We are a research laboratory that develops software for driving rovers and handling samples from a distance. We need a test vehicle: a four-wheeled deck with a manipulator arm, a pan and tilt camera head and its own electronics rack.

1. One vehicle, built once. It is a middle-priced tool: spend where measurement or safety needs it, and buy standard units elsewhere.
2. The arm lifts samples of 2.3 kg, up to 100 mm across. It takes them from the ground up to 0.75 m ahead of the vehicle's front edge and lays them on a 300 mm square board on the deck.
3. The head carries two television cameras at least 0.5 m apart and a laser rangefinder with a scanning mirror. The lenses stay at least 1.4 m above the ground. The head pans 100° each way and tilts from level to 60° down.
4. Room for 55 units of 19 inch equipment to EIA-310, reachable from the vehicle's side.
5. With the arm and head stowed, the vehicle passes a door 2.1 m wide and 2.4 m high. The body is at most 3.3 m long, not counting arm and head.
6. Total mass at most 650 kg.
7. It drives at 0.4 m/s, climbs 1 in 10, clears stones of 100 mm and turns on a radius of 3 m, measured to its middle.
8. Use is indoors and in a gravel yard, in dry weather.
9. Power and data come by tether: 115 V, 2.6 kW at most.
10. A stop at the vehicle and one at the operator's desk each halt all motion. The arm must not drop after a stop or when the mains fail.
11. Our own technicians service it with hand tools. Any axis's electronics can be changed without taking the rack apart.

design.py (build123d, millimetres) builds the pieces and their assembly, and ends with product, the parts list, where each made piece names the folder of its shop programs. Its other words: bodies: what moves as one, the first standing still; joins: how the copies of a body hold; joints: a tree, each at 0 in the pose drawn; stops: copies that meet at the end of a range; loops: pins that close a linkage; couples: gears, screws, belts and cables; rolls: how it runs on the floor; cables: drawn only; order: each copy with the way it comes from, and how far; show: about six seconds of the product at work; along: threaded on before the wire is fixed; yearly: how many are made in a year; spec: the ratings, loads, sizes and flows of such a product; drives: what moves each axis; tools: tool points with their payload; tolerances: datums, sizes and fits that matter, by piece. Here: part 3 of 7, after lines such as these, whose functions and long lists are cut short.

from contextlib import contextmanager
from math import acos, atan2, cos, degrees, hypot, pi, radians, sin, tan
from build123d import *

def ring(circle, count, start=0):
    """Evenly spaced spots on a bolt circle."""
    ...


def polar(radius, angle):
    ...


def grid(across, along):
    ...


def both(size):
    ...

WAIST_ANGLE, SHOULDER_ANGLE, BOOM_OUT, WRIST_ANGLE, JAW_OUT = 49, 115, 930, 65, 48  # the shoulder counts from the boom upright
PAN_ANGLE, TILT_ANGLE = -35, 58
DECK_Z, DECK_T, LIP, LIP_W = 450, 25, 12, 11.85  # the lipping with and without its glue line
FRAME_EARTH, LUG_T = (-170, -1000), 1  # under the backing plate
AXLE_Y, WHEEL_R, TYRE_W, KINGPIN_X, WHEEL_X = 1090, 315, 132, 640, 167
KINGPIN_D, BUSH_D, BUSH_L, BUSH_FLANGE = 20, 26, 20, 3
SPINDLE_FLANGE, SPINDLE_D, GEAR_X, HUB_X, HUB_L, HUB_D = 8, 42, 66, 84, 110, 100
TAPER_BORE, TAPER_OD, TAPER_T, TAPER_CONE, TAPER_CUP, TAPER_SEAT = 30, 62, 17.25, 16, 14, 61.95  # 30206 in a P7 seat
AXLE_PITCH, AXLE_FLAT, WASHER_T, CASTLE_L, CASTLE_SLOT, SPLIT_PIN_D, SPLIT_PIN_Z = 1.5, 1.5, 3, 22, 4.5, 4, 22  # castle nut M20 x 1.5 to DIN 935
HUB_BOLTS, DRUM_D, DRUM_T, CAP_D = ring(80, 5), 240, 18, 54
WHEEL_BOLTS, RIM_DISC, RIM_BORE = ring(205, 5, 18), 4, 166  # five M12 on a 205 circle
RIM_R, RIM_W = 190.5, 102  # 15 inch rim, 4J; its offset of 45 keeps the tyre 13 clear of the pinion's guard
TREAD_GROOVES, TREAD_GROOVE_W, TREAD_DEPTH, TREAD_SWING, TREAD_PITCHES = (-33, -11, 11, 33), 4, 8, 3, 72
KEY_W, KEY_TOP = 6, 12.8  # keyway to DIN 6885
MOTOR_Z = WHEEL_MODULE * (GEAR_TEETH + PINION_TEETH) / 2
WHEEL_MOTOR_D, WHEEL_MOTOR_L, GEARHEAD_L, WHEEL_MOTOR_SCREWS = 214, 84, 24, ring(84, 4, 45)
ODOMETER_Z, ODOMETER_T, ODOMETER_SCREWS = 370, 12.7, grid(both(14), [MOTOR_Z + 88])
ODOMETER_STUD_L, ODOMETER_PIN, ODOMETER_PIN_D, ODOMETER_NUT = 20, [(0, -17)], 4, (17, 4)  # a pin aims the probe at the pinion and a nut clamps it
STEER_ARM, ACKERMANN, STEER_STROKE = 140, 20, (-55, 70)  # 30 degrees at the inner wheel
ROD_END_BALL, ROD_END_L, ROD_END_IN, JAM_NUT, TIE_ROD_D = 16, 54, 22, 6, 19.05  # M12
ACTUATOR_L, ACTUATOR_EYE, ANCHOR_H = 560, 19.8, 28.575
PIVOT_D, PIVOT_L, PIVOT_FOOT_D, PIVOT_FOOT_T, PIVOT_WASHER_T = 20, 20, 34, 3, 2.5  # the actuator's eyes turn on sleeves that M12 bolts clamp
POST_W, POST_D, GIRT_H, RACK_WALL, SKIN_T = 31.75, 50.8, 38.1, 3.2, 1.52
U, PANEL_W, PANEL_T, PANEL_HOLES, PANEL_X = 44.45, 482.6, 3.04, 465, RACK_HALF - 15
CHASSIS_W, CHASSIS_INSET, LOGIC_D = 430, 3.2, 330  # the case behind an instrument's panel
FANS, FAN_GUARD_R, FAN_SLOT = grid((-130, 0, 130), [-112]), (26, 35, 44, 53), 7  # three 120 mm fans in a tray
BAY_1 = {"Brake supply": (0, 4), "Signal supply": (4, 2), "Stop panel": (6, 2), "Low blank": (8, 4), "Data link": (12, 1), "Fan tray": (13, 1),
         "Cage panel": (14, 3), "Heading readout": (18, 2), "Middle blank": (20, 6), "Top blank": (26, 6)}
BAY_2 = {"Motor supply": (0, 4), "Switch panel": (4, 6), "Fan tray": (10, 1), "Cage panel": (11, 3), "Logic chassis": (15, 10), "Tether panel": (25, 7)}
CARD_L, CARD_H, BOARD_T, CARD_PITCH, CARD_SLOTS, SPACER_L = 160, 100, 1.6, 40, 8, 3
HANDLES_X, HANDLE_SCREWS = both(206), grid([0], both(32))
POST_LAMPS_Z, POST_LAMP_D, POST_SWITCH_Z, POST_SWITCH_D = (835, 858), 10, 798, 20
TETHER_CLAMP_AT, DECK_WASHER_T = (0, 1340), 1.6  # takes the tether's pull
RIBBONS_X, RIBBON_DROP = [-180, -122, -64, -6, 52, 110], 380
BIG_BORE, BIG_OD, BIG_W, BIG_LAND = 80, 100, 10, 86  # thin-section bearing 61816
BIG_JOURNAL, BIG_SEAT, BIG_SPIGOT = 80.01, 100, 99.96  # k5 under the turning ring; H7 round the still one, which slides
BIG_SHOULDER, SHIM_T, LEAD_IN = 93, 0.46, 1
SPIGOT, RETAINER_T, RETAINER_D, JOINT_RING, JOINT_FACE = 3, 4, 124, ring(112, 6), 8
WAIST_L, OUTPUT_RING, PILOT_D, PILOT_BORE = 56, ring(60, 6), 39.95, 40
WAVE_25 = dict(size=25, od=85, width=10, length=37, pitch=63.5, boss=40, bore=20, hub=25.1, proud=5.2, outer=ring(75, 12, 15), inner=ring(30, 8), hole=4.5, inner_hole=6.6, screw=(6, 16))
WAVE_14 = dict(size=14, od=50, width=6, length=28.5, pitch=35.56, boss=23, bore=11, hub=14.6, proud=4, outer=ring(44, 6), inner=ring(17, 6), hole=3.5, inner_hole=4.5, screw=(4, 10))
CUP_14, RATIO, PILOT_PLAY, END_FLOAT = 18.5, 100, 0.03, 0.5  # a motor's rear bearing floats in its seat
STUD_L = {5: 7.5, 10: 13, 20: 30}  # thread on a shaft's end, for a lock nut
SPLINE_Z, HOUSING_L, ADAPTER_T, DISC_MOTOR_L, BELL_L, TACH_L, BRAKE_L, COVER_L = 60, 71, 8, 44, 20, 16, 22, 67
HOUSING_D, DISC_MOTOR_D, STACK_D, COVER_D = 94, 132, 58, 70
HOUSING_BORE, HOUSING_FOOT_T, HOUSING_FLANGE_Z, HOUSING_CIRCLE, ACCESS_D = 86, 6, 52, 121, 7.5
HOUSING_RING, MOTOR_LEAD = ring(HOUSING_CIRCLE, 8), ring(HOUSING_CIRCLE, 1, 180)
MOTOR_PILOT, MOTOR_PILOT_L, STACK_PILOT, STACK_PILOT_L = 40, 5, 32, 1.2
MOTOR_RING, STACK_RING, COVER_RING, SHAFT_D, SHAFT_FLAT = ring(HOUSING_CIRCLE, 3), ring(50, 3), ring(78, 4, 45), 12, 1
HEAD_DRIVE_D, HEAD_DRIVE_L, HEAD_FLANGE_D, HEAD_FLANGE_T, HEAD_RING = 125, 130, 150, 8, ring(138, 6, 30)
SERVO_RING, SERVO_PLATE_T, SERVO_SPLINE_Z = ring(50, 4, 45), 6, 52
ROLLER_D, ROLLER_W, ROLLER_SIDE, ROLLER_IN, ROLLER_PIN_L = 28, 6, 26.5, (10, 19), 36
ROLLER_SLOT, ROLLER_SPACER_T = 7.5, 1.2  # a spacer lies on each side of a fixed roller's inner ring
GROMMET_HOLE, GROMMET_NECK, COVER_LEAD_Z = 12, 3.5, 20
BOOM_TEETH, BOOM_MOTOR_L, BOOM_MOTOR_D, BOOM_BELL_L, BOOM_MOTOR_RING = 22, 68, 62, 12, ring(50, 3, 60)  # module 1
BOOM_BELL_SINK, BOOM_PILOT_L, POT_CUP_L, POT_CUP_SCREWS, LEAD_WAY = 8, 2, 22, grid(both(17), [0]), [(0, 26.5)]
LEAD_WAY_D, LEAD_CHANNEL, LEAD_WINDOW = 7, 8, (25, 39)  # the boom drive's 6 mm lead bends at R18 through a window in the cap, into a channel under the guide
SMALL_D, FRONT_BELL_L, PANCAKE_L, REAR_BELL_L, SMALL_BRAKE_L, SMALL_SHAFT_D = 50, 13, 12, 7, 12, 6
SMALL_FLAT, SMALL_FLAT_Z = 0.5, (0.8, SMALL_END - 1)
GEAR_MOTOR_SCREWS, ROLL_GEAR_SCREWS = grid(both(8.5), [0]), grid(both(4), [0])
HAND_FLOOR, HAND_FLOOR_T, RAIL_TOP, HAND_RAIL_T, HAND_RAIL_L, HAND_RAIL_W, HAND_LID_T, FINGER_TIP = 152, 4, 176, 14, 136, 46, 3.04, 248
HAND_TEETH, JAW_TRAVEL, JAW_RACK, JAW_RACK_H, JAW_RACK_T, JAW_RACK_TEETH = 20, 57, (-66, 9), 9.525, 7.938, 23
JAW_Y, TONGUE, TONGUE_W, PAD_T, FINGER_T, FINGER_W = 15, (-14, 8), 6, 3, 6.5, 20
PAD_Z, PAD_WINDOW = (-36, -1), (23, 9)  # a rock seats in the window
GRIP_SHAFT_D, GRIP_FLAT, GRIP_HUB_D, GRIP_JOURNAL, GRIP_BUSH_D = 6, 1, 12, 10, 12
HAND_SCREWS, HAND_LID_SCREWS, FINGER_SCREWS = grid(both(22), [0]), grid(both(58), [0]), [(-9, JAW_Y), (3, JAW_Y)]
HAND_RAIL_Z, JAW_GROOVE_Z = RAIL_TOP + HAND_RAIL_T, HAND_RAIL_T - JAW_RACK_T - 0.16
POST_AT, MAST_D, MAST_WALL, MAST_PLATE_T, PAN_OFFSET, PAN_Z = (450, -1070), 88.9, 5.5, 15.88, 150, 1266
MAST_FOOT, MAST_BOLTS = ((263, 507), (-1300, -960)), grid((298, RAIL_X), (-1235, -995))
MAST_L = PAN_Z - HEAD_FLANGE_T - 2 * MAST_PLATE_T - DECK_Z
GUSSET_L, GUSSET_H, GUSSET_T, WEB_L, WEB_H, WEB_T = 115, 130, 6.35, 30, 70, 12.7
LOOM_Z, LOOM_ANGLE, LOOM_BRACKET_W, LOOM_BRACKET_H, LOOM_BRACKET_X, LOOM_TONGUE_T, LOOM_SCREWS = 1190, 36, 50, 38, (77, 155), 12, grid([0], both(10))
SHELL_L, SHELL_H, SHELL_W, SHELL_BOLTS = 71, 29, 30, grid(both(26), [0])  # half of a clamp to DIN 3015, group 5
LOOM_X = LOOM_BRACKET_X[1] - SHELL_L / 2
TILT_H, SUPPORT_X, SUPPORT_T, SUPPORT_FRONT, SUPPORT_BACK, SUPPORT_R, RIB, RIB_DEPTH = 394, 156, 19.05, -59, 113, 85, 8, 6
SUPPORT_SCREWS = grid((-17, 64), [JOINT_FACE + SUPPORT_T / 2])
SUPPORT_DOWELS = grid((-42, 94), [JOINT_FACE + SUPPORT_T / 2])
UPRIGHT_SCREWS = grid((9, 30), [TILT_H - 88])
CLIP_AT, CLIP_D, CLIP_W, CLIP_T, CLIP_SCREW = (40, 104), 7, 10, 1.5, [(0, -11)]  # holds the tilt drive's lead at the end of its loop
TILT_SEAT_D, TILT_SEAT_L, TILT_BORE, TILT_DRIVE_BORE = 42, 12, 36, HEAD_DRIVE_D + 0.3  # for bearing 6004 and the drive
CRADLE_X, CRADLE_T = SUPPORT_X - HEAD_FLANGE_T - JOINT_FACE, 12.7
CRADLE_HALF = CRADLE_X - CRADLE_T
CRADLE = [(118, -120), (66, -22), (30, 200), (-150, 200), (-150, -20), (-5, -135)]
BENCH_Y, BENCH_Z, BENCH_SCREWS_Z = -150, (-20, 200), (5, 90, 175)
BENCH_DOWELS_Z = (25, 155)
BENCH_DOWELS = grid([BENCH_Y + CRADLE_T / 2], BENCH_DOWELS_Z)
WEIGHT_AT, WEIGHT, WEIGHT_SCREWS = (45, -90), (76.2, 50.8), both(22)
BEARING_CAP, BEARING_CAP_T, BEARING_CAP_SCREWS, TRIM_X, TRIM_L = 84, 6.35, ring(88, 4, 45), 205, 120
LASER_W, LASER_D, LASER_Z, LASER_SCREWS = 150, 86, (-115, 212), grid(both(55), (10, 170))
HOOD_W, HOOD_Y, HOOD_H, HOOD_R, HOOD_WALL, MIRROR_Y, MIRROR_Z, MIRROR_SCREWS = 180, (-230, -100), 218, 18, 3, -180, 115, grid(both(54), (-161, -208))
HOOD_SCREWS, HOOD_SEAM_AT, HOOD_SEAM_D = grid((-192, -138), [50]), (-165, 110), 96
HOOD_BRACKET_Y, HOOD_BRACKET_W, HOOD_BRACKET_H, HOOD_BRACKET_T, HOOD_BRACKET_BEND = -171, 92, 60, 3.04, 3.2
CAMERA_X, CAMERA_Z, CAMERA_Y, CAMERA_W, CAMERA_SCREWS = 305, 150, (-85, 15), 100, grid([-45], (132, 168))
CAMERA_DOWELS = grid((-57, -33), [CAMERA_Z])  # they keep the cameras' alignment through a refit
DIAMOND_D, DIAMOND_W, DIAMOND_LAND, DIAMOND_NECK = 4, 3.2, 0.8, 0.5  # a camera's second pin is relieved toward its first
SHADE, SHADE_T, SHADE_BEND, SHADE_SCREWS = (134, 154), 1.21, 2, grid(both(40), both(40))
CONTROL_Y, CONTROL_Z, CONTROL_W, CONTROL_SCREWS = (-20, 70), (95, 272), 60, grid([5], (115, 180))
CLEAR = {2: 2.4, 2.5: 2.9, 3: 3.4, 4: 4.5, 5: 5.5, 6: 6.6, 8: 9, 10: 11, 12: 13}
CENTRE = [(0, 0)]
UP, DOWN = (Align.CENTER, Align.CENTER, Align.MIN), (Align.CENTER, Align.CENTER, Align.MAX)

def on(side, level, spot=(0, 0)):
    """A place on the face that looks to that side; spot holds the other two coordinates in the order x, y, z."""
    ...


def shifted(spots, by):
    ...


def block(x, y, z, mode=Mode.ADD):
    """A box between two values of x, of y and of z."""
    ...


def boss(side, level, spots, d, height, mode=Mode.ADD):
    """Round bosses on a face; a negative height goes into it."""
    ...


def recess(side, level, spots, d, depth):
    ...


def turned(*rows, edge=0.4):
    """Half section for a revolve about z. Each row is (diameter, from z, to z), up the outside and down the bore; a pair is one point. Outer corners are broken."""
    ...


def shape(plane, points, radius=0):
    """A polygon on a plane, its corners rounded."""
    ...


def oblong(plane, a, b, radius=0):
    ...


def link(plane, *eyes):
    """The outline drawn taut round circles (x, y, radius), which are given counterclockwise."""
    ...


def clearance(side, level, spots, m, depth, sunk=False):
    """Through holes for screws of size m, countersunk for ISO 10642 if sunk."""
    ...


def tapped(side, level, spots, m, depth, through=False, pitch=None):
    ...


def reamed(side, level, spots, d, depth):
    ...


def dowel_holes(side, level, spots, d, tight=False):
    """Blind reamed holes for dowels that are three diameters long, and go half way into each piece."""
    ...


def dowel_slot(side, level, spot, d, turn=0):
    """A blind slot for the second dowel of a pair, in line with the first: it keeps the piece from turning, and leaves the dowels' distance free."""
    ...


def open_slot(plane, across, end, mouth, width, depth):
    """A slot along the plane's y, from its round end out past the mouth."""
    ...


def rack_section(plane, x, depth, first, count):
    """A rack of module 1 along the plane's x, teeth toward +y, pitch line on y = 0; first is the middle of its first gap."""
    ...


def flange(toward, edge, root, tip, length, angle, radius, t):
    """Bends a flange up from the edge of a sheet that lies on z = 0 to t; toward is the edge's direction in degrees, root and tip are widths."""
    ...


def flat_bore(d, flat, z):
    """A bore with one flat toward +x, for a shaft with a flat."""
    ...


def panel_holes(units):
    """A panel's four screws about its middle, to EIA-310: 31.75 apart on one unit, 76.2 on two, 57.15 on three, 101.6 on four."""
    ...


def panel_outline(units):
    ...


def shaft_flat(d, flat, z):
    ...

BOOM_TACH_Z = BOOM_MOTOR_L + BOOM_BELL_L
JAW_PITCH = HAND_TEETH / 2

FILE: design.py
def make_hand_rail():
    with BuildPart() as rail:
        extrude(oblong(Plane.XY, both(HAND_RAIL_L / 2), both(HAND_RAIL_W / 2), 2), HAND_RAIL_T)
        for way in both(1):  # a groove for each rack
            block(both(HAND_RAIL_L), (way * (JAW_PITCH - 1.2), way * (JAW_PITCH - 0.9 + JAW_RACK_H)), (JAW_GROOVE_Z, HAND_RAIL_T), Mode.SUBTRACT)
        recess("+z", HAND_RAIL_T, CENTRE, HAND_TEETH + 5, HAND_RAIL_T)
        clearance("+z", HAND_RAIL_T, HAND_SCREWS, 4, HAND_RAIL_T)
        tapped("+z", HAND_RAIL_T, HAND_LID_SCREWS, 3, 7)
    return rail.part


def make_jaw_rack():
    """x = 0 lies under the finger's pad, the pitch line on y = 0."""
    with BuildPart() as rack:
        plane = Plane((0, 0, JAW_RACK_T), x_dir=(1, 0, 0), z_dir=(0, 0, -1))
        extrude(rack_section(plane, JAW_RACK, JAW_RACK_H, -JAW_OUT - 5 * pi, JAW_RACK_TEETH), JAW_RACK_T)
        tapped("+z", JAW_RACK_T, shifted(FINGER_SCREWS, (0, -JAW_PITCH)), 3, JAW_RACK_T, through=True)
    return rack.part


def make_hand_lid():
    with BuildPart() as lid:
        extrude(oblong(Plane.XY, both(HAND_RAIL_L / 2), both(HAND_RAIL_W / 2), 2), HAND_LID_T)
        with BuildSketch():  # the slots' ends stop the fingers
            with Locations(*((way * (sum(TONGUE) + JAW_TRAVEL) / 2, way * JAW_Y) for way in both(1))):
                SlotOverall(TONGUE[1] - TONGUE[0] + JAW_TRAVEL + 0.1, TONGUE_W + 0.3)
        extrude(amount=HAND_LID_T, mode=Mode.SUBTRACT)
        reamed("+z", HAND_LID_T, CENTRE, GRIP_BUSH_D, HAND_LID_T)
        clearance("+z", HAND_LID_T, HAND_SCREWS, 4, HAND_LID_T, sunk=True)
        clearance("+z", HAND_LID_T, HAND_LID_SCREWS, 3, HAND_LID_T, sunk=True)
    return lid.part


FOOT_Z = (HAND_RAIL_Z + HAND_LID_T + 0.2, HAND_RAIL_Z + 9)


def make_finger():
    """x = 0 lies on the face of its pad."""
    back = PAD_T + FINGER_T
    with BuildPart() as finger:
        block((PAD_T, back), both(FINGER_W / 2), (FOOT_Z[1], FINGER_TIP))
        with BuildSketch(Plane.XY.offset(FOOT_Z[0])) as foot:
            Polygon((PAD_T, -FINGER_W / 2), (back, -FINGER_W / 2), (back, JAW_Y + 4.3), (TONGUE[0], JAW_Y + 4.3), (TONGUE[0], JAW_Y - 4.3), (PAD_T, JAW_Y - 4.3), align=None)
            fillet(foot.vertices().sort_by_distance((PAD_T, JAW_Y - 4.3, 0))[0], 2.5)
        extrude(amount=FOOT_Z[1] - FOOT_Z[0])
        with BuildSketch(Plane.XY.offset(HAND_RAIL_Z - 0.08)):
            with Locations((sum(TONGUE) / 2, JAW_Y)):
                SlotOverall(TONGUE[1] - TONGUE[0], TONGUE_W)
        extrude(amount=FOOT_Z[0] - HAND_RAIL_Z + 0.08)
        clearance("+z", FOOT_Z[1], FINGER_SCREWS, 3, FOOT_Z[1] - HAND_RAIL_Z + 0.08)
    return finger.part


def make_finger_pad():
    with BuildPart() as pad:
        extrude(oblong(Plane.XY, both(FINGER_W / 2 - 1), PAD_Z, 2), PAD_T)
        with BuildSketch():
            with Locations((0, sum(PAD_Z) / 2)):
                SlotOverall(*PAD_WINDOW, rotation=90)
        extrude(amount=PAD_T, mode=Mode.SUBTRACT)
    return pad.part


# ---------------------------------------------------------------- mast and head
def make_mast_foot():
    with BuildPart() as foot:
        extrude(oblong(Plane.XY, *MAST_FOOT, 3), MAST_PLATE_T)
        recess("+z", MAST_PLATE_T, [POST_AT], 20, MAST_PLATE_T)  # vents the post
        clearance("+z", MAST_PLATE_T, MAST_BOLTS, 8, MAST_PLATE_T)
    return foot.part


def make_mast_post():
    with BuildPart() as post:
        revolve(turned((MAST_D, 0, MAST_L), (MAST_D - 2 * MAST_WALL, MAST_L, 0), edge=0), Axis.Z)
        tapped("+x", MAST_D / 2, shifted(LOOM_SCREWS, (0, LOOM_Z - DECK_Z - MAST_PLATE_T)), 6, MAST_WALL + 0.5, through=True)
    return post.part


def make_mast_gusset():
    with BuildPart() as gusset:
        extrude(shape(Plane.XY, [(0, 8), (8, 0), (GUSSET_L, 0), (GUSSET_L, 6), (6, GUSSET_H), (0, GUSSET_H)]), GUSSET_T)
    return gusset.part


def make_mast_web():
    with BuildPart() as web:
        extrude(shape(Plane.XY, [(0, -8), (8, 0), (WEB_L, 0), (WEB_L, -WEB_H), (0, -WEB_H)]), WEB_T)
    return web.part


def make_loom_bracket():
    """Its saddle lies on the post, whose axis is z; the loom's clamp is screwed to the side of its tongue."""
    half, (body, end) = LOOM_BRACKET_W / 2, LOOM_BRACKET_X
    with BuildPart() as bracket:
        with BuildSketch() as outline:
            Polygon((30, -half), (body, -half), (body, half - LOOM_TONGUE_T), (end, half - LOOM_TONGUE_T), (end, half), (30, half), align=None)
            fillet(outline.vertices().sort_by_distance((body, half, 0))[0], 6)
            Circle(MAST_D / 2, mode=Mode.SUBTRACT)
        extrude(outline.sketch, LOOM_BRACKET_H / 2, both=True)
        clearance("+x", body, LOOM_SCREWS, 6, body - 40, sunk=True)
        tapped("+y", half, shifted(SHELL_BOLTS, (LOOM_X, 0)), 6, LOOM_TONGUE_T, through=True)
    return bracket.part


def make_mast_head():
    with BuildPart() as plate:
        extrude(link(Plane.XY, (0, 0, 82), (0, PAN_OFFSET, 62)), MAST_PLATE_T)
        recess("+z", MAST_PLATE_T, CENTRE, HEAD_DRIVE_D + 0.5, MAST_PLATE_T)
        tapped("+z", MAST_PLATE_T, HEAD_RING, 5, MAST_PLATE_T, through=True)
    return plate.part


def make_head_drive_housing():
    seat = -WAIST_L - SERVO_SPLINE_Z
    with BuildPart() as housing:
        revolve(turned((HEAD_DRIVE_D, -HEAD_DRIVE_L, -HEAD_FLANGE_T), (HEAD_FLANGE_D, -HEAD_FLANGE_T, 0), (BIG_SEAT, 0, SPIGOT + 1 - WAIST_L), (BIG_SHOULDER, SPIGOT + 1 - WAIST_L, -WAIST_L - 30),
                       (66, -WAIST_L - 30, seat), (WAVE_25["od"] + 0.03, seat, -HEAD_DRIVE_L), edge=0.6), Axis.Z)
        clearance("+z", 0, HEAD_RING, 5, HEAD_FLANGE_T)
        tapped("+z", 0, JOINT_RING, 4, 10)
        tapped("-z", seat, WAVE_25["outer"], 4, 9)
        tapped("-z", -HEAD_DRIVE_L, JOINT_RING, 5, 10)
    return housing.part


def make_servo_plate():
    with BuildPart() as plate:
        revolve(turned((WAVE_25["od"], -3, 0), (HEAD_DRIVE_D, 0, SERVO_PLATE_T), (32, SERVO_PLATE_T, -3)), Axis.Z)
        clearance("+z", SERVO_PLATE_T, JOINT_RING, 5, SERVO_PLATE_T)
        clearance("-z", -3, SERVO_RING, 4, SERVO_PLATE_T + 3, sunk=True)
    return plate.part


def make_support_base():
    with BuildPart() as base:
        block(both(SUPPORT_X), (SUPPORT_FRONT, SUPPORT_BACK), (0, SUPPORT_T))
        recess("+z", SUPPORT_T, CENTRE, PILOT_BORE, SUPPORT_T)
        clearance("+z", SUPPORT_T, OUTPUT_RING, 6, SUPPORT_T, sunk=True)
        tapped("+z", SUPPORT_T, shifted(CLIP_SCREW, CLIP_AT), 4, 10)
        for side, level in zip(("-x", "+x"), both(SUPPORT_X)):
            tapped(side, level, shifted(SUPPORT_SCREWS, (0, -JOINT_FACE)), 8, 18)
            dowel_holes(side, level, shifted(SUPPORT_DOWELS, (0, -JOINT_FACE)), 8, tight=True)
    return base.part


def support_side(head):
    """A ribbed upright with a round head of that radius; x runs to the head's rear, y up."""
    waist, foot = TILT_H - 95, JOINT_FACE + SUPPORT_T + 2
    back = lambda y: SUPPORT_BACK - 36 * (y - JOINT_FACE) / 314
    with BuildPart() as side:
        extrude(link(Plane.XY, (SUPPORT_FRONT + 2, JOINT_FACE + 2, 2), (SUPPORT_BACK - 2, JOINT_FACE + 2, 2), (0, TILT_H, head)), SUPPORT_T)
        left = SUPPORT_FRONT + RIB
        for level, depth in ((0, RIB_DEPTH), (SUPPORT_T, -RIB_DEPTH)):  # two pockets in each face leave the rim and a diagonal rib
            plane = Plane.XY.offset(level)
            extrude(shape(plane, [(left, foot), (back(foot) - 2.6 * RIB, foot), (left, waist)], 7), depth, mode=Mode.SUBTRACT)
            extrude(shape(plane, [(back(foot + 10) - RIB - 4, foot + 10), (back(waist) - RIB - 4, waist), (left + RIB + 2, waist)], 7), depth, mode=Mode.SUBTRACT)
    return side.part

def make_bearing_upright():
    with BuildPart() as side:
        add(support_side(62))
        recess("+z", SUPPORT_T, [(0, TILT_H)], TILT_SEAT_D, TILT_SEAT_L)
        recess("+z", SUPPORT_T, [(0, TILT_H)], TILT_BORE, SUPPORT_T)
        dowel_slot("-z", 0, SUPPORT_DOWELS[1], 8)
        clearance("+z", SUPPORT_T, SUPPORT_SCREWS, 8, SUPPORT_T)
        tapped("+z", SUPPORT_T, shifted(ring(88, 4, 45 + TILT_ANGLE), (0, TILT_H)), 5, SUPPORT_T, through=True)
        tapped("+y", TILT_H + 62, [(0, SUPPORT_T / 2)], 8, 14)
        tapped("+z", SUPPORT_T, UPRIGHT_SCREWS, 4, 10)
        dowel_holes("-z", 0, SUPPORT_DOWELS[:1], 8)
    return side.part


def make_drive_upright():
    with BuildPart() as side:
        add(support_side(SUPPORT_R))
        recess("+z", SUPPORT_T, [(0, TILT_H)], TILT_DRIVE_BORE, SUPPORT_T)
        dowel_slot("+z", SUPPORT_T, SUPPORT_DOWELS[1], 8)
        clearance("+z", SUPPORT_T, SUPPORT_SCREWS, 8, SUPPORT_T)
        tapped("+z", SUPPORT_T, shifted(HEAD_RING, (0, TILT_H)), 5, SUPPORT_T, through=True)
        dowel_holes("+z", SUPPORT_T, SUPPORT_DOWELS[:1], 8)
    return side.part


def make_bearing_cap():
    with BuildPart() as cap:
        extrude(oblong(Plane.XY, both(BEARING_CAP / 2), both(BEARING_CAP / 2), 4), BEARING_CAP_T)
        recess("+z", BEARING_CAP_T, CENTRE, 30, BEARING_CAP_T)
        clearance("+z", BEARING_CAP_T, BEARING_CAP_SCREWS, 5, BEARING_CAP_T)
    return cap.part


def make_sighting_post():
    with BuildPart() as post:
        revolve(turned((8, -11, -3), (6.2, -3, 0), (19, 0, 26), (28, 26, 50), (24, 50, 53), (28, 53, 108), (24, 108, 111), (28, 111, 130), (0, 130, -11), edge=0.6), Axis.Z)
    return post.part


def make_trunnion():
    seat = SUPPORT_X + SUPPORT_T - TILT_SEAT_L - CRADLE_X
    with BuildPart() as trunnion:
        revolve(turned((PILOT_D, -6, 0), (76, 0, 12), (26, 12, seat), (20, seat, TRIM_X + 12 - CRADLE_X), (0, TRIM_X + 12 - CRADLE_X, -6), edge=0.6), Axis.Z)
        tapped("-z", 0, OUTPUT_RING, 6, 12, through=True)
        tapped("-y", -10, [(0, TRIM_X - CRADLE_X)], 8, 20, through=True)
    return trunnion.part


def make_trim_weight():
    with BuildPart() as weight:
        revolve(turned((44, -12, 12), (38, 12, 16), (44, 16, 30), (38, 30, 34), (44, 34, 62), (0, 62, -12), edge=1), Axis.Z)
        tapped("+x", 22, CENTRE, 8, 24)
    return weight.part


def cradle_side(outer, inner, face):
    """x and y are the cradle's y and z. outer and inner name its two faces; face is the level of the inner one."""
    with BuildPart() as side:
        extrude(shape(Plane.XY, CRADLE, 5), CRADLE_T)
        recess("+z", CRADLE_T, CENTRE, PILOT_BORE, CRADLE_T)
        dowel_slot(inner, face, BENCH_DOWELS[1], 4, 90)
        dowel_slot(outer, CRADLE_T - face, CAMERA_DOWELS[1], 4)
        clearance(inner, face, OUTPUT_RING, 6, CRADLE_T, sunk=True)
        clearance(inner, face, CAMERA_SCREWS, 6, CRADLE_T)
        clearance(outer, CRADLE_T - face, grid([BENCH_Y + CRADLE_T / 2], BENCH_SCREWS_Z) + CONTROL_SCREWS, 5, CRADLE_T)
        clearance(outer, CRADLE_T - face, shifted(grid(WEIGHT_SCREWS, [0]), WEIGHT_AT), 8, CRADLE_T, sunk=True)
        dowel_holes(inner, face, BENCH_DOWELS[:1], 4)
        dowel_holes(outer, CRADLE_T - face, CAMERA_DOWELS[:1], 4)
    return side.part


def make_near_cradle():
    return cradle_side("+z", "-z", 0)


def make_far_cradle():
    return cradle_side("-z", "+z", CRADLE_T)


def make_laser_bench():
    with BuildPart() as bench:
        block(both(CRADLE_HALF), BENCH_Z, (0, CRADLE_T))
        extrude(oblong(Plane.XY, both(40), (35, 145), 20), CRADLE_T, mode=Mode.SUBTRACT)
        clearance("+z", CRADLE_T, LASER_SCREWS, 6, CRADLE_T)
        for side, level in zip(("-x", "+x"), both(CRADLE_HALF)):
            tapped(side, level, grid(BENCH_SCREWS_Z, [CRADLE_T / 2]), 5, 12)
            dowel_holes(side, level, grid(BENCH_DOWELS_Z, [CRADLE_T / 2]), 4, tight=True)
    return bench.part


def make_counterweight():
    with BuildPart() as weight:
        Box(2 * CRADLE_HALF, *WEIGHT)
        for side, level in zip(("-x", "+x"), both(CRADLE_HALF)):
            tapped(side, level, grid(WEIGHT_SCREWS, [0]), 8, 16)
    return weight.part


def make_camera_arm():
    length = CAMERA_X - CAMERA_W / 2 - CRADLE_X
    with BuildPart() as arm:
        block((0, length), both(19.05), both(31.75))
        clearance("+x", length, [(0, z - CAMERA_Z) for _, z in CAMERA_SCREWS], 6, length)
        for side, level in (("-x", 0), ("+x", length)):
            dowel_holes(side, level, shifted(CAMERA_DOWELS, (-CAMERA_SCREWS[0][0], -CAMERA_Z)), 4, tight=True)
    return arm.part


def make_lens_shade():  # the four flaps are bent from one blank, not hinged
    w, h = SHADE
    with BuildPart() as shade:
        extrude(oblong(Plane.XY, both(w / 2), both(h / 2)), SHADE_T)
        recess("+z", SHADE_T, CENTRE, 66, SHADE_T)
        for toward in (0, 180):
            flange(toward, w / 2, h - 30, 62, 80, 84, SHADE_BEND, SHADE_T)
        for toward, angle in ((90, 104), (270, 88)):
            flange(toward, h / 2, w - 6, 92, 106, angle, SHADE_BEND, SHADE_T)
        clearance("+z", SHADE_T, SHADE_SCREWS, 3, SHADE_T)
    return shade.part


def make_mirror_hood():
    """Open toward -y and, round its bracket, below; z = 0 lies on the rangefinder's top."""
    front, back = HOOD_Y
    with BuildPart() as hood:
        for wall, mode in ((0, Mode.ADD), (HOOD_WALL, Mode.SUBTRACT)):
            with BuildPart(mode=mode) as skin:
                block(both(HOOD_W / 2 - wall), (front, back - wall), (wall, HOOD_H - wall))
                fillet(skin.edges().filter_by(Axis.X).group_by(Axis.Y)[-1], HOOD_R - wall)
                fillet([e for f in skin.faces().filter_by(Axis.X) for e in f.edges() if e.center().Y > front + 1], 7 - wall)
        block(both(HOOD_W / 2 - HOOD_WALL), (front, back - HOOD_R - 1), (0, 10), Mode.SUBTRACT)
        for side, level in zip(("-x", "+x"), both(HOOD_W / 2)):
            recess(side, level, HOOD_SCREWS, 3.6, HOOD_WALL)
            with BuildSketch(Plane(on(side, level, HOOD_SEAM_AT))):  # the round cover is part of the wall
                Circle(HOOD_SEAM_D / 2)
                Circle(HOOD_SEAM_D / 2 - 1, mode=Mode.SUBTRACT)
            extrude(amount=-0.8, mode=Mode.SUBTRACT)
    return hood.part


def make_hood_bracket():  # lies under the mirror's base
    outside = HOOD_W / 2 - HOOD_WALL - 0.1
    floor = outside - HOOD_BRACKET_T - HOOD_BRACKET_BEND
    with BuildPart() as bracket:
        extrude(oblong(Plane.XY, both(floor), both(HOOD_BRACKET_W / 2)), HOOD_BRACKET_T)
        recess("-z", 0, [(0, MIRROR_Y - HOOD_BRACKET_Y)], 44, HOOD_BRACKET_T)
        for toward in (0, 180):
            flange(toward, floor, HOOD_BRACKET_W, HOOD_BRACKET_W, HOOD_BRACKET_H - HOOD_BRACKET_T - HOOD_BRACKET_BEND, 90, HOOD_BRACKET_BEND, HOOD_BRACKET_T)
        clearance("+z", HOOD_BRACKET_T, shifted(MIRROR_SCREWS, (0, -HOOD_BRACKET_Y)), 4, HOOD_BRACKET_T)
        for side, level in zip(("-x", "+x"), both(outside)):
            tapped(side, level, shifted(HOOD_SCREWS, (-HOOD_BRACKET_Y, 0)), 3, HOOD_BRACKET_T, through=True)
    return bracket.part


# ---------------------------------------------------------------- bought: fasteners and bearings
CAP_HEADS = {2.5: (4.5, 2), 3: (5.5, 2.5), 4: (7, 3), 5: (8.5, 4), 6: (10, 5), 8: (13, 6)}  # head, key
BUTTON_HEADS = {3: (5.7, 1.65, 2), 4: (7.6, 2.2, 2.5), 5: (9.5, 2.75, 3)}
HEXAGONS = {3: (5.5, 2, 2.4, 1.8, 4), 5: (8, 3.5, 4.7, 2.5, 6.2), 6: (10, 4, 5.2, 3, 7.2), 8: (13, 5.3, 6.8, 4, 9.2), 10: (16, 6.4, 8.4, 5, 11.4), 12: (18, 7.5, 10.8, 6, 14.4)}  # flats, head, nut, thin nut, lock nut
BEARINGS = {"6001": (12, 28, 8), "6004": (20, 42, 12), "625": (5, 16, 5), "686": (6, 13, 5), "6802": (15, 24, 5), "6805": (25, 37, 7), "61816": (BIG_BORE, BIG_OD, BIG_W)}


def hexagon(level, flats, height, mode=Mode.ADD):
    with BuildSketch(Plane.XY.offset(level)) as sketch:
        RegularPolygon(flats / 2, 6, major_radius=False)
    extrude(sketch.sketch, height, mode=mode)


def make_cap_screw(m, length):
    head, key = CAP_HEADS[m]
    with BuildPart() as screw:
        revolve(turned((m, -length, 0), (head, 0, m), (0, m, -length), edge=0), Axis.Z)
        hexagon(m, key, -0.55 * m, Mode.SUBTRACT)
    return screw.part


def make_button_screw(m, length):
    head, high, key = BUTTON_HEADS[m]
    with BuildPart() as screw:
        revolve(turned((m, -length, 0), (head, 0, 0.15 * high), (0.82 * head, 0.62 * high), (0.45 * head, high), (0, high, -length), edge=0), Axis.Z)
        hexagon(high, 0.95 * key, -0.7 * high, Mode.SUBTRACT)
    return screw.part


def make_sunk_screw(m, length):
    with BuildPart() as screw:
        revolve(turned((m, -length, -0.62 * m), (2.24 * m, 0), (0, 0, -length), edge=0), Axis.Z)
        hexagon(0, 0.63 * m, -0.45 * m, Mode.SUBTRACT)
    return screw.part


def make_set_screw(m, length):
    with BuildPart() as screw:
        Cylinder(m / 2, length, align=DOWN)
        hexagon(0, m / 2, -0.4 * m, Mode.SUBTRACT)
    return screw.part


def make_wood_screw(m, length):
    with BuildPart() as screw:
        revolve(turned((0.4, -length), (m, 1.2 * m - length, -m / 2), (2 * m, 0), (0, 0, -length), edge=0), Axis.Z)
    return screw.part


def make_bolt(m, length):
    with BuildPart() as bolt:
        Cylinder(m / 2, length, align=DOWN)
        hexagon(0, *HEXAGONS[m][:2])
    return bolt.part


def make_lock_nut(m):
    flats, _, high, _, over_all = HEXAGONS[m]
    with BuildPart() as nut:
        hexagon(0, flats, high)
        with Locations((0, 0, high)):
            Cone(0.47 * flats, 0.4 * flats, over_all - high, align=UP)  # the nylon insert's collar
        Hole(m / 2)
    return nut.part


def make_thin_nut(m):
    with BuildPart() as nut:
        hexagon(0, HEXAGONS[m][0], HEXAGONS[m][3])
        Hole(m / 2)
    return nut.part


def sleeve(outside, bore, z, edge=0):
    with BuildPart() as part:
        revolve(turned((outside, *z), (bore, *z[::-1]), edge=edge), Axis.Z)
    return part.part


def make_board_spacer():
    return sleeve(6, 3.2, (0, SPACER_L))


def make_axle_washer():
    with BuildPart() as washer:
        Cylinder(19, WASHER_T, align=UP)
        flat_bore(20.2, AXLE_FLAT, (0, WASHER_T))
    return washer.part


def make_castle_nut():
    with BuildPart() as nut:
        hexagon(0, 30, 16)
        Cylinder(14, CASTLE_L, align=UP)
        Hole(10)
        for turn in (0, 60, 120):
            with Locations((0, 0, 16)):
                Box(CASTLE_SLOT, 40, CASTLE_L, rotation=(0, 0, turn), align=UP, mode=Mode.SUBTRACT)
    return nut.part


def make_split_pin():
    """Through the nut's crown along y, its legs opened along the axle."""
    with BuildPart() as pin:
        boss("+y", -15.5, CENTRE, SPLIT_PIN_D - 0.3, 31)
        boss("+x", -1.6, [(18, 0)], 7.4, 3.2)
        recess("+x", 1.6, [(18, 0)], 3.7, 3.2)
        extrude(shape(Plane.YZ, [(-14.1, 1.8), (-15.5, 9), (-17.2, 8.7), (-15.8, 0), (-19, -5), (-17.4, -6), (-14.4, -1.8)]), 1.6, both=True)
    return pin.part


def make_pivot_washer():
    return sleeve(24, 13, (0, PIVOT_WASHER_T))


def make_deck_washer():
    return sleeve(18, 6.4, (0, DECK_WASHER_T))


def make_toothed_washer():
    return sleeve(10, 5.3, (0, LUG_T))


def make_earth_lug():
    """The wire leaves toward +x."""
    with BuildPart() as lug:
        extrude(link(Plane.XY, (0, 0, 4.75), (9, 0, 2.4)), LUG_T)
        Hole(2.65)
        boss("+x", 8.3, [(0, 2.8)], 6.7, 13.5)
    return lug.part


def make_grommet(neck=GROMMET_NECK):
    with BuildPart() as grommet:
        revolve(turned((11, -neck - 2), (GROMMET_HOLE + 1.2, -neck), (GROMMET_HOLE, -neck, 0), (16, 0, 2), (8, 2, -neck - 2), edge=0), Axis.Z)
    return grommet.part


def make_roller_pin():
    return sleeve(5, 0, (0, ROLLER_PIN_L))


def make_roller_spacer():
    return sleeve(8, 5.1, (0, ROLLER_SPACER_T))


def make_dowel(d):
    return sleeve(d, 0, (0, 3 * d), d / 10)


def make_diamond_pin():
    """Its shank lies under z = 0; beyond a grinding relief, its head bears only on two lands, toward +y and -y."""
    half, land, flank, end = DIAMOND_D / 2, DIAMOND_LAND / 2, DIAMOND_W / 2, 1.5 * DIAMOND_D
    with BuildPart() as pin:
        revolve(turned((DIAMOND_D, -end, -DIAMOND_NECK), (DIAMOND_D - DIAMOND_NECK, -DIAMOND_NECK, 0), (DIAMOND_D, 0, end), (0, end, -end)), Axis.Z)
        for way in both(1):
            relief = [(land, -half), (DIAMOND_D, -half), (DIAMOND_D, half), (land, half), (flank, 0)]
            extrude(shape(Plane.XY, [(way * x, y) for x, y in relief]), end, mode=Mode.SUBTRACT)
    return pin.part


def make_pinion_bush():
    return sleeve(GRIP_BUSH_D + 0.04, GRIP_JOURNAL, (0, 3), 0.2)


def make_trim_rod():
    return sleeve(8, 0, (-TRIM_L, 0))


def make_inner_ring(name):
    bore, outside, width = BEARINGS[name]
    land, raceway, (low, high) = bore + 0.32 * (outside - bore), bore + 0.2 * (outside - bore), (0.3 * width - 0.02, 0.7 * width + 0.02)
    with BuildPart() as inner:
        revolve(turned((land, 0, low), (raceway, low, high), (land, high, width), (bore, width, 0), edge=0.2), Axis.Z)
    return inner.part


def make_outer_ring(name):
    bore, outside, width = BEARINGS[name]
    shields, balls, (low, high) = bore + 0.36 * (outside - bore), bore + 0.24 * (outside - bore), (0.3 * width, 0.7 * width)
    with BuildPart() as outer:
        revolve(turned((outside, 0, width), (shields, width, high), (balls, high, low), (shields, low, 0), edge=0.2), Axis.Z)
    return outer.part


def make_taper_cone():
    with BuildPart() as cone:
        revolve(turned((44, 0, 2), (56.8, 3.5), (50.6, TAPER_CONE), (TAPER_BORE, TAPER_CONE, 0), edge=0), Axis.Z)
    return cone.part


def make_taper_cup():
    with BuildPart() as cup:
        revolve(turned((TAPER_OD, TAPER_T - TAPER_CUP, TAPER_T), (50.1, TAPER_T), (57.05, TAPER_T - TAPER_CUP), edge=0), Axis.Z)
    return cup.part


def make_kingpin_bush():
    with BuildPart() as bush:
        revolve(turned((BUSH_D + 0.04, BUSH_FLANGE - BUSH_L, 0), (32, 0, BUSH_FLANGE), (KINGPIN_D, BUSH_FLANGE, BUSH_FLANGE - BUSH_L)), Axis.Z)
    return bush.part


def make_rod_end():
    """The stud points along +x."""
    with BuildPart() as body:
        Cylinder(16, 12)
        boss("+x", 12, CENTRE, 11.99, ROD_END_L - 12)
        Sphere(11.15, mode=Mode.SUBTRACT)
    return body.part


def make_rod_end_ball():
    with BuildPart() as ball:
        Sphere(11.11)
        Box(30, 30, ROD_END_BALL, mode=Mode.INTERSECT)
        Hole(6)
    return ball.part


# ---------------------------------------------------------------- bought: drives
def make_circular_spline(wave):
    with BuildPart() as spline:
        revolve(turned((wave["od"], 0, wave["width"]), (1.002 * wave["pitch"], wave["width"], 0)), Axis.Z)
        recess("-z", 0, wave["outer"], wave["hole"], wave["width"])
    return spline.part


def cup_floor(wave):
    """Levels of the flexspline's output face, and of the face that its screws bear on."""
    low = wave["proud"] + wave["width"] - wave["length"]
    return low, low + 0.084 * wave["pitch"]


def make_flexspline(wave):
    d, t, (low, seat) = 0.993 * wave["pitch"], 0.012 * wave["pitch"], cup_floor(wave)
    with BuildPart() as cup:
        revolve(turned((wave["boss"], low, low + t / 2), (d - 8 * t, low + t / 2), (d - t, low + 4 * t, -t), (d, 0, wave["width"]), (d - 3 * t, wave["width"], low + 4.5 * t),
                       (d - 9 * t, low + 1.5 * t), (wave["boss"], low + 1.5 * t, seat), (wave["bore"], seat, low), edge=0), Axis.Z)
        recess("-z", low, wave["inner"], wave["inner_hole"], seat - low)
    return cup.part


def make_wave_generator(wave, shaft, flat):
    top = wave["width"] + wave["proud"]
    with BuildPart() as plug:
        revolve(turned((0.95 * wave["pitch"], 0, wave["width"] - 0.3), (0.88 * wave["pitch"], wave["width"] - 0.3, wave["width"] / 2), (0.76 * wave["pitch"], wave["width"] / 2, wave["width"] - 0.3),
                       (wave["hub"], wave["width"] - 0.3, top), (0, top, 0), edge=0), Axis.Z)
        flat_bore(shaft, flat, (1, top))
        recess("-z", 0, CENTRE, shaft, 1)
    return plug.part


def stator(d, length, room, mouth, holes, screw):
    """A field ring with two end walls, which the screws of its stack pass through."""
    with BuildPart() as field:
        revolve(turned((d, 0, length), (mouth, length, length - 1.5), (room, length - 1.5, 1.5), (mouth, 1.5, 0)), Axis.Z)
        recess("-z", 0, holes, CLEAR[screw], length)
        if d > SMALL_D:
            open_slot(Plane.XY, *LEAD_WAY[0], d, LEAD_WAY_D, length)
    return field.part


def armature(d, z, hub, end, shaft, flat, start=0):
    with BuildPart() as rotor:
        revolve(turned((hub, start, z[0]), (d, *z), (hub, z[1], end), (0, end, start), edge=0), Axis.Z)
        flat_bore(shaft, flat, (start, end))
    return rotor.part


def make_disc_motor_field():
    """Its terminals lie in a way that opens to both faces."""
    middle, wall = DISC_MOTOR_L / 2, MOTOR_PILOT_L + 3
    with BuildPart() as field:
        revolve(turned((DISC_MOTOR_D, 0, DISC_MOTOR_L), (24, DISC_MOTOR_L, DISC_MOTOR_L - wall), (44, DISC_MOTOR_L - wall, middle + 2), (110, middle + 2, middle - 2), (44, middle - 2, wall),
                       (24, wall, 0)), Axis.Z)
        for side, level in (("-z", 0), ("+z", DISC_MOTOR_L)):
            recess(side, level, CENTRE, MOTOR_PILOT + PILOT_PLAY, MOTOR_PILOT_L + 0.1)
        recess("-z", 0, MOTOR_RING, CLEAR[4], DISC_MOTOR_L)
        recess("-z", 0, MOTOR_LEAD, ACCESS_D, DISC_MOTOR_L)
        recess("-x", -DISC_MOTOR_D / 2, [(0, middle + 4)], 4, 3)  # over the terminal screw
    return field.part


def make_disc_motor_armature():
    return armature(107, (DISC_MOTOR_L / 2 - 1, DISC_MOTOR_L / 2 + 1), 16.5, DISC_MOTOR_L + BELL_L - 8, SHAFT_D, SHAFT_FLAT, MOTOR_PILOT_L)


def make_boom_motor_field():
    """Its nose is a pilot in the front bearing's seat."""
    with BuildPart() as field:
        add(stator(BOOM_MOTOR_D, BOOM_MOTOR_L, 44, 24, BOOM_MOTOR_RING, 4))
        add(sleeve(28 - PILOT_PLAY, 24, (0.1 - BOOM_PILOT_L, 1)))
        recess("+z", BOOM_MOTOR_L, CENTRE, STACK_PILOT + PILOT_PLAY, 2)
    return field.part


def make_boom_motor_armature():
    return armature(43, (2.5, BOOM_MOTOR_L - 2.5), 16.5, BOOM_TACH_Z - 8, SHAFT_D, SHAFT_FLAT, -BOOM_PILOT_L)


def make_tachometer_field():
    return stator(STACK_D, TACH_L, 43, STACK_PILOT + PILOT_PLAY, STACK_RING, 3)


def make_tachometer_armature():
    return armature(42, (2.5, TACH_L - 2.5), 16.5, TACH_L, SHAFT_D, SHAFT_FLAT)


def make_brake_field():
    with BuildPart() as field:
        revolve(turned((STACK_D, 0, BRAKE_L), (21, BRAKE_L, 7), (44, 7, 2), (24, 2, 0)), Axis.Z)
        recess("-z", 0, STACK_RING, CLEAR[3], BRAKE_L)
        open_slot(Plane.XY, *LEAD_WAY[0], STACK_D, LEAD_WAY_D, BRAKE_L)
        recess("+z", BRAKE_L, POT_CUP_SCREWS, 3, 10)
    return field.part


def make_brake_disc():
    return armature(43, (3, 6.7), 16.5, BRAKE_L, SHAFT_D, SHAFT_FLAT)


def make_pancake_field():
    return stator(SMALL_D, PANCAKE_L, 38, 11, WAVE_14["outer"], 3)


def make_pancake_armature():
    return armature(37, (2, PANCAKE_L - 2), 8, PANCAKE_L, SMALL_SHAFT_D, SMALL_FLAT)


def make_small_tachometer_armature():
    return armature(37, (2, PANCAKE_L - 2), 8, PANCAKE_L + REAR_BELL_L - 5, SMALL_SHAFT_D, SMALL_FLAT)


def make_small_brake_field():
    with BuildPart() as field:
        revolve(turned((SMALL_D, 0, SMALL_BRAKE_L), (11, SMALL_BRAKE_L, 4.5), (38, 4.5, 1.5), (14, 1.5, 0)), Axis.Z)
        recess("-z", 0, WAVE_14["outer"], CLEAR[3], SMALL_BRAKE_L)
    return field.part


def make_small_brake_disc():
    return armature(37, (2, 4.3), 8, SMALL_BRAKE_L, SMALL_SHAFT_D, SMALL_FLAT)


def make_pot_track(shaft, outside):
    return sleeve(outside, shaft + 7, (0, 1.5))


def make_pot_wiper(shaft, outside):
    with BuildPart() as wiper:
        revolve(turned((shaft + 5, 0.3, 3), (shaft + 0.04, 3, 0.3), edge=0), Axis.Z)
        block((shaft / 2 + 1, outside / 2 - 1), both(2), (1.6, 2.2))
    return wiper.part


def small_shaft(length, inside, flat=0.5, d=4):
    with BuildPart() as shaft:
        revolve(turned((d + 1, -inside, 2 - inside), (d, 2 - inside, length), (0, length, -inside), edge=0), Axis.Z)
        if flat:
            shaft_flat(d, flat, (5.5, length))
    return shaft.part


def make_multi_turn_pot(length):
    """Its M6 bush points to +z."""
    with BuildPart() as case:
        revolve(turned((13, -length, 0), (6, 0, 4), (4.1, 4, -3.9), (5.1, -3.9, -6.1), (0, -6.1, -length), edge=0), Axis.Z)
    return case.part


def make_multi_turn_pot_shaft(length, flat):
    return small_shaft(length, 6, flat)


def make_gear_motor_case(shaft, gearhead):
    with BuildPart() as case:
        revolve(turned((21, -47, -gearhead), (22, -gearhead, 0), (9.95, 0, 2), (shaft + 0.1, 2, -3.9), (shaft + 1.1, -3.9, -6.1), (0, -6.1, -47), edge=0), Axis.Z)
        recess("+z", 0, GEAR_MOTOR_SCREWS, 2.5, 6)
    return case.part


def make_gear_motor_brake():
    return sleeve(22, 0, (-58, -47))


def make_gear_motor_shaft():
    return small_shaft(16, 6)


def make_grip_motor_shaft():
    return small_shaft(16, 6, GRIP_FLAT, GRIP_SHAFT_D)


SERVO_FACE = HEAD_DRIVE_L + SERVO_PLATE_T - WAIST_L - SERVO_SPLINE_Z  # from the circular spline's seat


def make_servo_brake():
    """The front of the pan and tilt servo; its shaft points to -z."""
    with BuildPart() as front:
        revolve(turned((31.95, -3, 0), (72, 0, 50), (0, 50, 20.1), (20.2, 20.1, 11.9), (17.1, 11.9, -3), edge=0.6), Axis.Z)
        recess("-z", 0, SERVO_RING, 4, 10)
    return front.part


def make_servo_tachometer():
    with BuildPart() as tachometer:
        revolve(turned((62, 50, 62), (58, 62, 78), (64, 78, 91), (0, 91, 50), edge=0.6), Axis.Z)
    return tachometer.part


def make_servo_motor():
    with BuildPart() as motor:
        revolve(turned((55, 91, 188), (0, 188, 91), edge=2), Axis.Z)
    return motor.part


def make_servo_shaft():
    hub = WAVE_25["width"] + WAVE_25["proud"] - SERVO_FACE
    with BuildPart() as shaft:
        revolve(turned((10, -SERVO_FACE - STUD_L[10], 0.8 - SERVO_FACE), (SHAFT_D - 0.01, 0.8 - SERVO_FACE, hub), (17, hub, 12), (20, 12, 20), (0, 20, -SERVO_FACE - STUD_L[10]), edge=0), Axis.Z)
        shaft_flat(SHAFT_D, SHAFT_FLAT, (-SERVO_FACE, hub))
    return shaft.part


# ---------------------------------------------------------------- bought: wheels and their drives
def make_tyre():
    """5.20-15, on z; five ribs between zigzag grooves, and notches in the shoulders."""
    half, crown, bead = TYRE_W / 2, 48, RIM_W / 2
    with BuildPart() as tyre:
        with BuildSketch(Plane.XZ):
            with BuildLine():
                for way in both(1):
                    Polyline((RIM_R + 12, way * (bead - 10)), (RIM_R, way * (bead - 10)), (RIM_R, way * bead), (RIM_R + 17, way * bead))
                    ThreePointArc((RIM_R + 17, way * bead), (255, way * half), (WHEEL_R - 6, way * crown))
                    ThreePointArc((RIM_R + 12, way * (bead - 10)), (252, way * (half - 7)), (WHEEL_R - 19, way * (crown - 8)))
                ThreePointArc((WHEEL_R - 6, -crown), (WHEEL_R, 0), (WHEEL_R - 6, crown))
                Line((WHEEL_R - 19, 8 - crown), (WHEEL_R - 19, crown - 8))
            make_face()
        revolve(axis=Axis.Z)
        reach = pi * WHEEL_R / TREAD_PITCHES + 0.5
        chevron = [(-reach, -TREAD_SWING), (0, TREAD_SWING), (reach, -TREAD_SWING)]
        with BuildSketch(*(Plane.YZ.rotated((0, 0, 360 * k / TREAD_PITCHES)).offset(WHEEL_R - TREAD_DEPTH) for k in range(TREAD_PITCHES))):
            with Locations(*grid([0], TREAD_GROOVES)):
                Polygon(*shifted(chevron, (0, -TREAD_GROOVE_W / 2)), *shifted(chevron[::-1], (0, TREAD_GROOVE_W / 2)), align=None)
        extrude(amount=TREAD_DEPTH + 1, mode=Mode.SUBTRACT)
        with Locations((0, 0, -crown), (0, 0, crown)):
            with PolarLocations(WHEEL_R, TREAD_PITCHES):
                Box(22, 3, 16, mode=Mode.SUBTRACT)
    return tyre.part


def make_rim():
    """Steel disc wheel, 4J x 15; z = 0 lies on its middle plane."""
    bead, face, d = RIM_W / 2, HUB_X + HUB_L + DRUM_T - WHEEL_X, 2 * RIM_R
    with BuildPart() as rim:
        revolve(turned((d - 6, -bead - 4), (d + 34, -bead - 8, -bead), (d, -bead, -30), (d - 36, -20, 8), (d, 18, bead), (d + 34, bead, bead + 8), (d - 6, bead + 4, 20), (d - 44, 10),
                       (d - 62, 30), (290, face), (262, face + 9), (240, face + RIM_DISC), (RIM_BORE, face + RIM_DISC, face), (244, face), (262, face + 5), (286, face - 3), (d - 68, 28),
                       (d - 44, 2, -22), (d - 6, -32), edge=0), Axis.Z)
        recess("+z", face + RIM_DISC, WHEEL_BOLTS, CLEAR[12], RIM_DISC)
        with BuildSketch(Plane.XY.offset(20)):  # air slots
            for k in range(10):
                SlotArc(CenterArc((0, 0), 152, 36 * k + 7, 22), 9)
        extrude(amount=face, mode=Mode.SUBTRACT)
        recess("+z", 30, [polar(176, 0)], 8, 25)
    return rim.part


def make_tyre_valve():
    with BuildPart() as valve:
        revolve(turned((8.08, 12, 56), (9, 56, 68), (0, 68, 12), edge=0.5), Axis.Z)
    return valve.part


def make_wheel_motor_case():
    """Its face lies on z = 0, the shaft points to +z."""
    front, back = -GEARHEAD_L, -GEARHEAD_L - WHEEL_MOTOR_L
    with BuildPart() as case:
        revolve(turned((WHEEL_MOTOR_D - 10, back, back + 8), (WHEEL_MOTOR_D, back + 8, front - 22), (WHEEL_MOTOR_D - 6, front - 22, front - 14), (WHEEL_MOTOR_D, front - 14, front),
                       (106, front, 0), (50, 0, 5), (20.1, 5, -11.9), (26.2, -11.9, -20.1), (0, -20.1, back), edge=2), Axis.Z)
        recess("+z", 0, WHEEL_MOTOR_SCREWS, 8, 18)
        boss("-z", back, [(0, 85)], 22, 26)  # socket
    return case.part


def make_wheel_motor_shaft():
    with BuildPart() as shaft:
        revolve(turned((26, -20, -12), (19.98, -12, 42), (0, 42, -20), edge=0), Axis.Z)
        block((0, KEY_TOP - 0.3), both(KEY_W / 2 - 0.02), (11, 40))  # its key
    return shaft.part


def make_actuator_body():
    """The rear eye lies on the zero, the rod points to +x."""
    nose = ACTUATOR_L + STEER_STROKE[0] - 40
    with BuildPart() as body:
        Cylinder(PIVOT_FOOT_D / 2, ACTUATOR_EYE)
        block((0, 42), both(12), both(ACTUATOR_EYE / 2))
        boss("+x", 40, CENTRE, 58, 170)
        boss("+x", 210, CENTRE, 44, nose - 210)
        recess("+x", nose, CENTRE, 25.1, 30)
        recess("+x", nose - 20, CENTRE, 34.1, STEER_STROKE[1] - STEER_STROKE[0] + 40)
        Hole(PIVOT_D / 2)
    return body.part


def make_actuator_rod():
    """Its eye lies on the zero."""
    piston = STEER_STROKE[0] - 60 - STEER_STROKE[1]
    with BuildPart() as rod:
        Cylinder(PIVOT_FOOT_D / 2, ACTUATOR_EYE)
        block((-32, 0), both(7), both(ACTUATOR_EYE / 2))
        boss("-x", -28, CENTRE, 25, -28 - piston)
        boss("-x", piston, CENTRE, 34, 40)
        Hole(PIVOT_D / 2)
    return rod.part


def make_odometer():
    """Counts the pinion's teeth through the probe that hangs from it."""
    with BuildPart() as pickup:
        revolve(turned((12, -ODOMETER_STUD_L, 0), (44, 0, 6), (40, 6, 12), (44, 12, 26), (0, 26, -ODOMETER_STUD_L), edge=1), Axis.Z)
        boss("-z", 0, ODOMETER_PIN, ODOMETER_PIN_D, 5)
        boss("-y", -15, [(0, 14)], 10, ODOMETER_Z - MOTOR_Z - 75)
    return pickup.part


def make_odometer_nut():
    with BuildPart() as nut:
        hexagon(0, *ODOMETER_NUT)
        Hole(6)
    return nut.part


# ---------------------------------------------------------------- bought: instruments and sensors
INSTRUMENTS = {  # depth; small knobs; large knobs; meters and windows (x, y, width, height); handles (x)
    "Brake supply": (380, [(10, -45), (10, 5), (45, 65), (190, 10)], [(-195, -10)], [(-95, -15, 110, 115), (105, -10, 110, 115)], []),
    "Signal supply": (260, [], grid((-150, -110, -70, -30, 70, 110, 150, 190), [-8]), [(20, 14, 52, 40), (-186, 0, 36, 56)], both(212)),
    "Data link": (50, grid((150, 180), [0]), [], [(-60, 0, 200, 14), (-195, 0, 24, 30)], []),  # it ends ahead of the fans above it
    "Fan tray": (220, [(120, 0)], [], [(190, 0, 40, 30)], []),
    "Heading readout": (280, grid((90, 140, 190), both(18)), [], [(-190, 0, 12, 56), (30, 0, 12, 56), (-80, -34, 200, 4)], []),
    "Motor supply": (420, [(-10, -50), (130, 62), (-180, -40)], [(-125, -50), (-70, -40), (60, -48), (130, -46)], [(-85, 38, 70, 58), (45, 38, 70, 58)], both(212)),
}
UNITS = {name: units for bay in (BAY_1, BAY_2) for name, (_, units) in bay.items()}


def make_instrument(name):
    depth, small, large, windows, handles = INSTRUMENTS[name]
    half = UNITS[name] * U / 2
    with BuildPart() as case:
        extrude(panel_outline(UNITS[name]), PANEL_T)
        block(both(CHASSIS_W / 2), both(half - CHASSIS_INSET), (-depth, 0))
        for spot in FANS if name == "Fan tray" else []:
            with BuildSketch(Plane(on("+y", half, spot))):
                for radius in FAN_GUARD_R[::-1]:
                    Circle(radius + FAN_SLOT / 2)
                    Circle(radius - FAN_SLOT / 2, mode=Mode.SUBTRACT)
                for turn in both(45):
                    Rectangle(3 * FAN_GUARD_R[-1], 3, rotation=turn, mode=Mode.SUBTRACT)
            extrude(amount=-2 * half, mode=Mode.SUBTRACT)
        for x in handles:
            extrude(oblong(Plane.YZ.offset(x - 4), both(half - 14), (-10, 42), 10), 8)
            extrude(oblong(Plane.YZ.offset(x - 4), both(half - 23), (PANEL_T, 33)), 8, mode=Mode.SUBTRACT)
        for x, y, w, h in windows:
            extrude(oblong(Plane.XY.offset(PANEL_T), (x - w / 2, x + w / 2), (y - h / 2, y + h / 2), 1.5), 7)
            if min(w, h) > 25:
                block((x - w / 2 + 5, x + w / 2 - 5), (y - h / 6, y + h / 2 - 5), (PANEL_T + 4, PANEL_T + 7), Mode.SUBTRACT)
        boss("+z", PANEL_T, small + large, 6, 13)
        recess("+z", PANEL_T, panel_holes(UNITS[name]), CLEAR[5], PANEL_T)
    return case.part


def make_knob(d):
    with BuildPart() as knob:
        revolve(turned((d, 1, 5), (0.8 * d, 5), (0.7 * d, 19), (0, 19, 13), (5.92, 13, 1), edge=0), Axis.Z)
    return knob.part

def make_logic_chassis():
    half = UNITS["Logic chassis"] * U / 2
    with BuildPart() as case:
        extrude(panel_outline(UNITS["Logic chassis"]), PANEL_T)
        block(both(CHASSIS_W / 2), both(half - CHASSIS_INSET), (-LOGIC_D, 0))
        block(both(210), both(half - 8), (-45, PANEL_T), Mode.SUBTRACT)
        for x, y in grid(RIBBONS_X, both(RIBBON_DROP / 2)):  # sockets
            block((x - 26, x + 26), (y - 4, y + 4), (-53, -45), Mode.SUBTRACT)
        recess("+z", PANEL_T, panel_holes(UNITS["Logic chassis"]), CLEAR[5], PANEL_T)
    return case.part


def make_ribbon_cable(bow, sag):
    """Forty cores with a plug at each end, hanging in a bow."""
    top = RIBBON_DROP / 2
    with BuildPart() as ribbon:
        for t, mode in ((0.5, Mode.ADD), (-0.5, Mode.SUBTRACT)):
            with BuildSketch(Plane.YZ.offset(-25)) as side:
                Polygon((-top - t, -40 + t), (top + t, -40 + t), (top + t, 12 + t), (-sag, bow + t), (-top - t, bow + t), align=None)
                fillet(side.vertices().filter_by(lambda v: v.Y > 0), 22 + t)
            extrude(side.sketch, 50, mode=mode)
        for y in both(top):
            block(both(26), (y - 4, y + 4), (-53, -33))
    return ribbon.part


def panel_part(rows, behind):
    """A 22 mm panel part: its bezel lies on z = 0, its body behind the panel."""
    with BuildPart() as part:
        revolve(turned((21.9, -behind, -14), (22, -14, 0), *rows, (0, rows[-1][-1], -behind), edge=0.5), Axis.Z)
    return part.part


def make_panel_meter():
    return panel_part([(44, 0, 10), (38, 12)], 36)


def make_selector_switch():
    return panel_part([(30, 0, 8), (20, 8, 24)], 45)


def make_pilot_lamp():
    return panel_part([(29, 0, 6), (22, 6, 12), (14, 16)], 40)


def make_stop_button():
    return panel_part([(29.5, 0, 11), (18, 11, 20), (40, 20, 31), (30, 37), (14, 39)], 47)


def make_tether_socket(shell):
    """Each of the three has a shell and a key of its own, so that no plug fits another."""
    return panel_part([(shell + 12, 0, 4), (shell, 4, 26), (shell + 4, 26, 38), (18, 46)], 30)


def snap_in(d, behind, *front):
    """A part for a round hole in a post: its bezel lies on z = 0, and a barb catches behind the wall."""
    with BuildPart() as part:
        revolve(turned((d - 1, -behind, -RACK_WALL - 4), (d + 0.8, -RACK_WALL - 0.2), (d - 0.1, -RACK_WALL - 0.2, 0), *front, (0, front[-1][-1], -behind), edge=0), Axis.Z)
    return part.part


def make_post_lamp():
    return snap_in(POST_LAMP_D, 20, (15, 0, 2), (12, 2, 8), (7, 11))


def make_start_switch():
    with BuildPart() as switch:
        add(snap_in(POST_SWITCH_D, 20, (16, 0, 14)))
        extrude(oblong(Plane.XY, both(13), both(16), 2), 9)
    return switch.part


def make_panel_handle():
    reach = HANDLE_SCREWS[1][1]
    with BuildPart() as handle:
        with BuildSketch(Plane.YZ) as side:
            Rectangle(2 * reach + 8, 30, align=(Align.CENTER, Align.MIN))
            fillet(side.vertices().group_by(Axis.Y)[-1], 10)
            Rectangle(2 * reach - 8, 22, align=(Align.CENTER, Align.MIN), mode=Mode.SUBTRACT)
        extrude(amount=4, both=True)
        recess("-z", 0, HANDLE_SCREWS, 4, 12)
    return handle.part
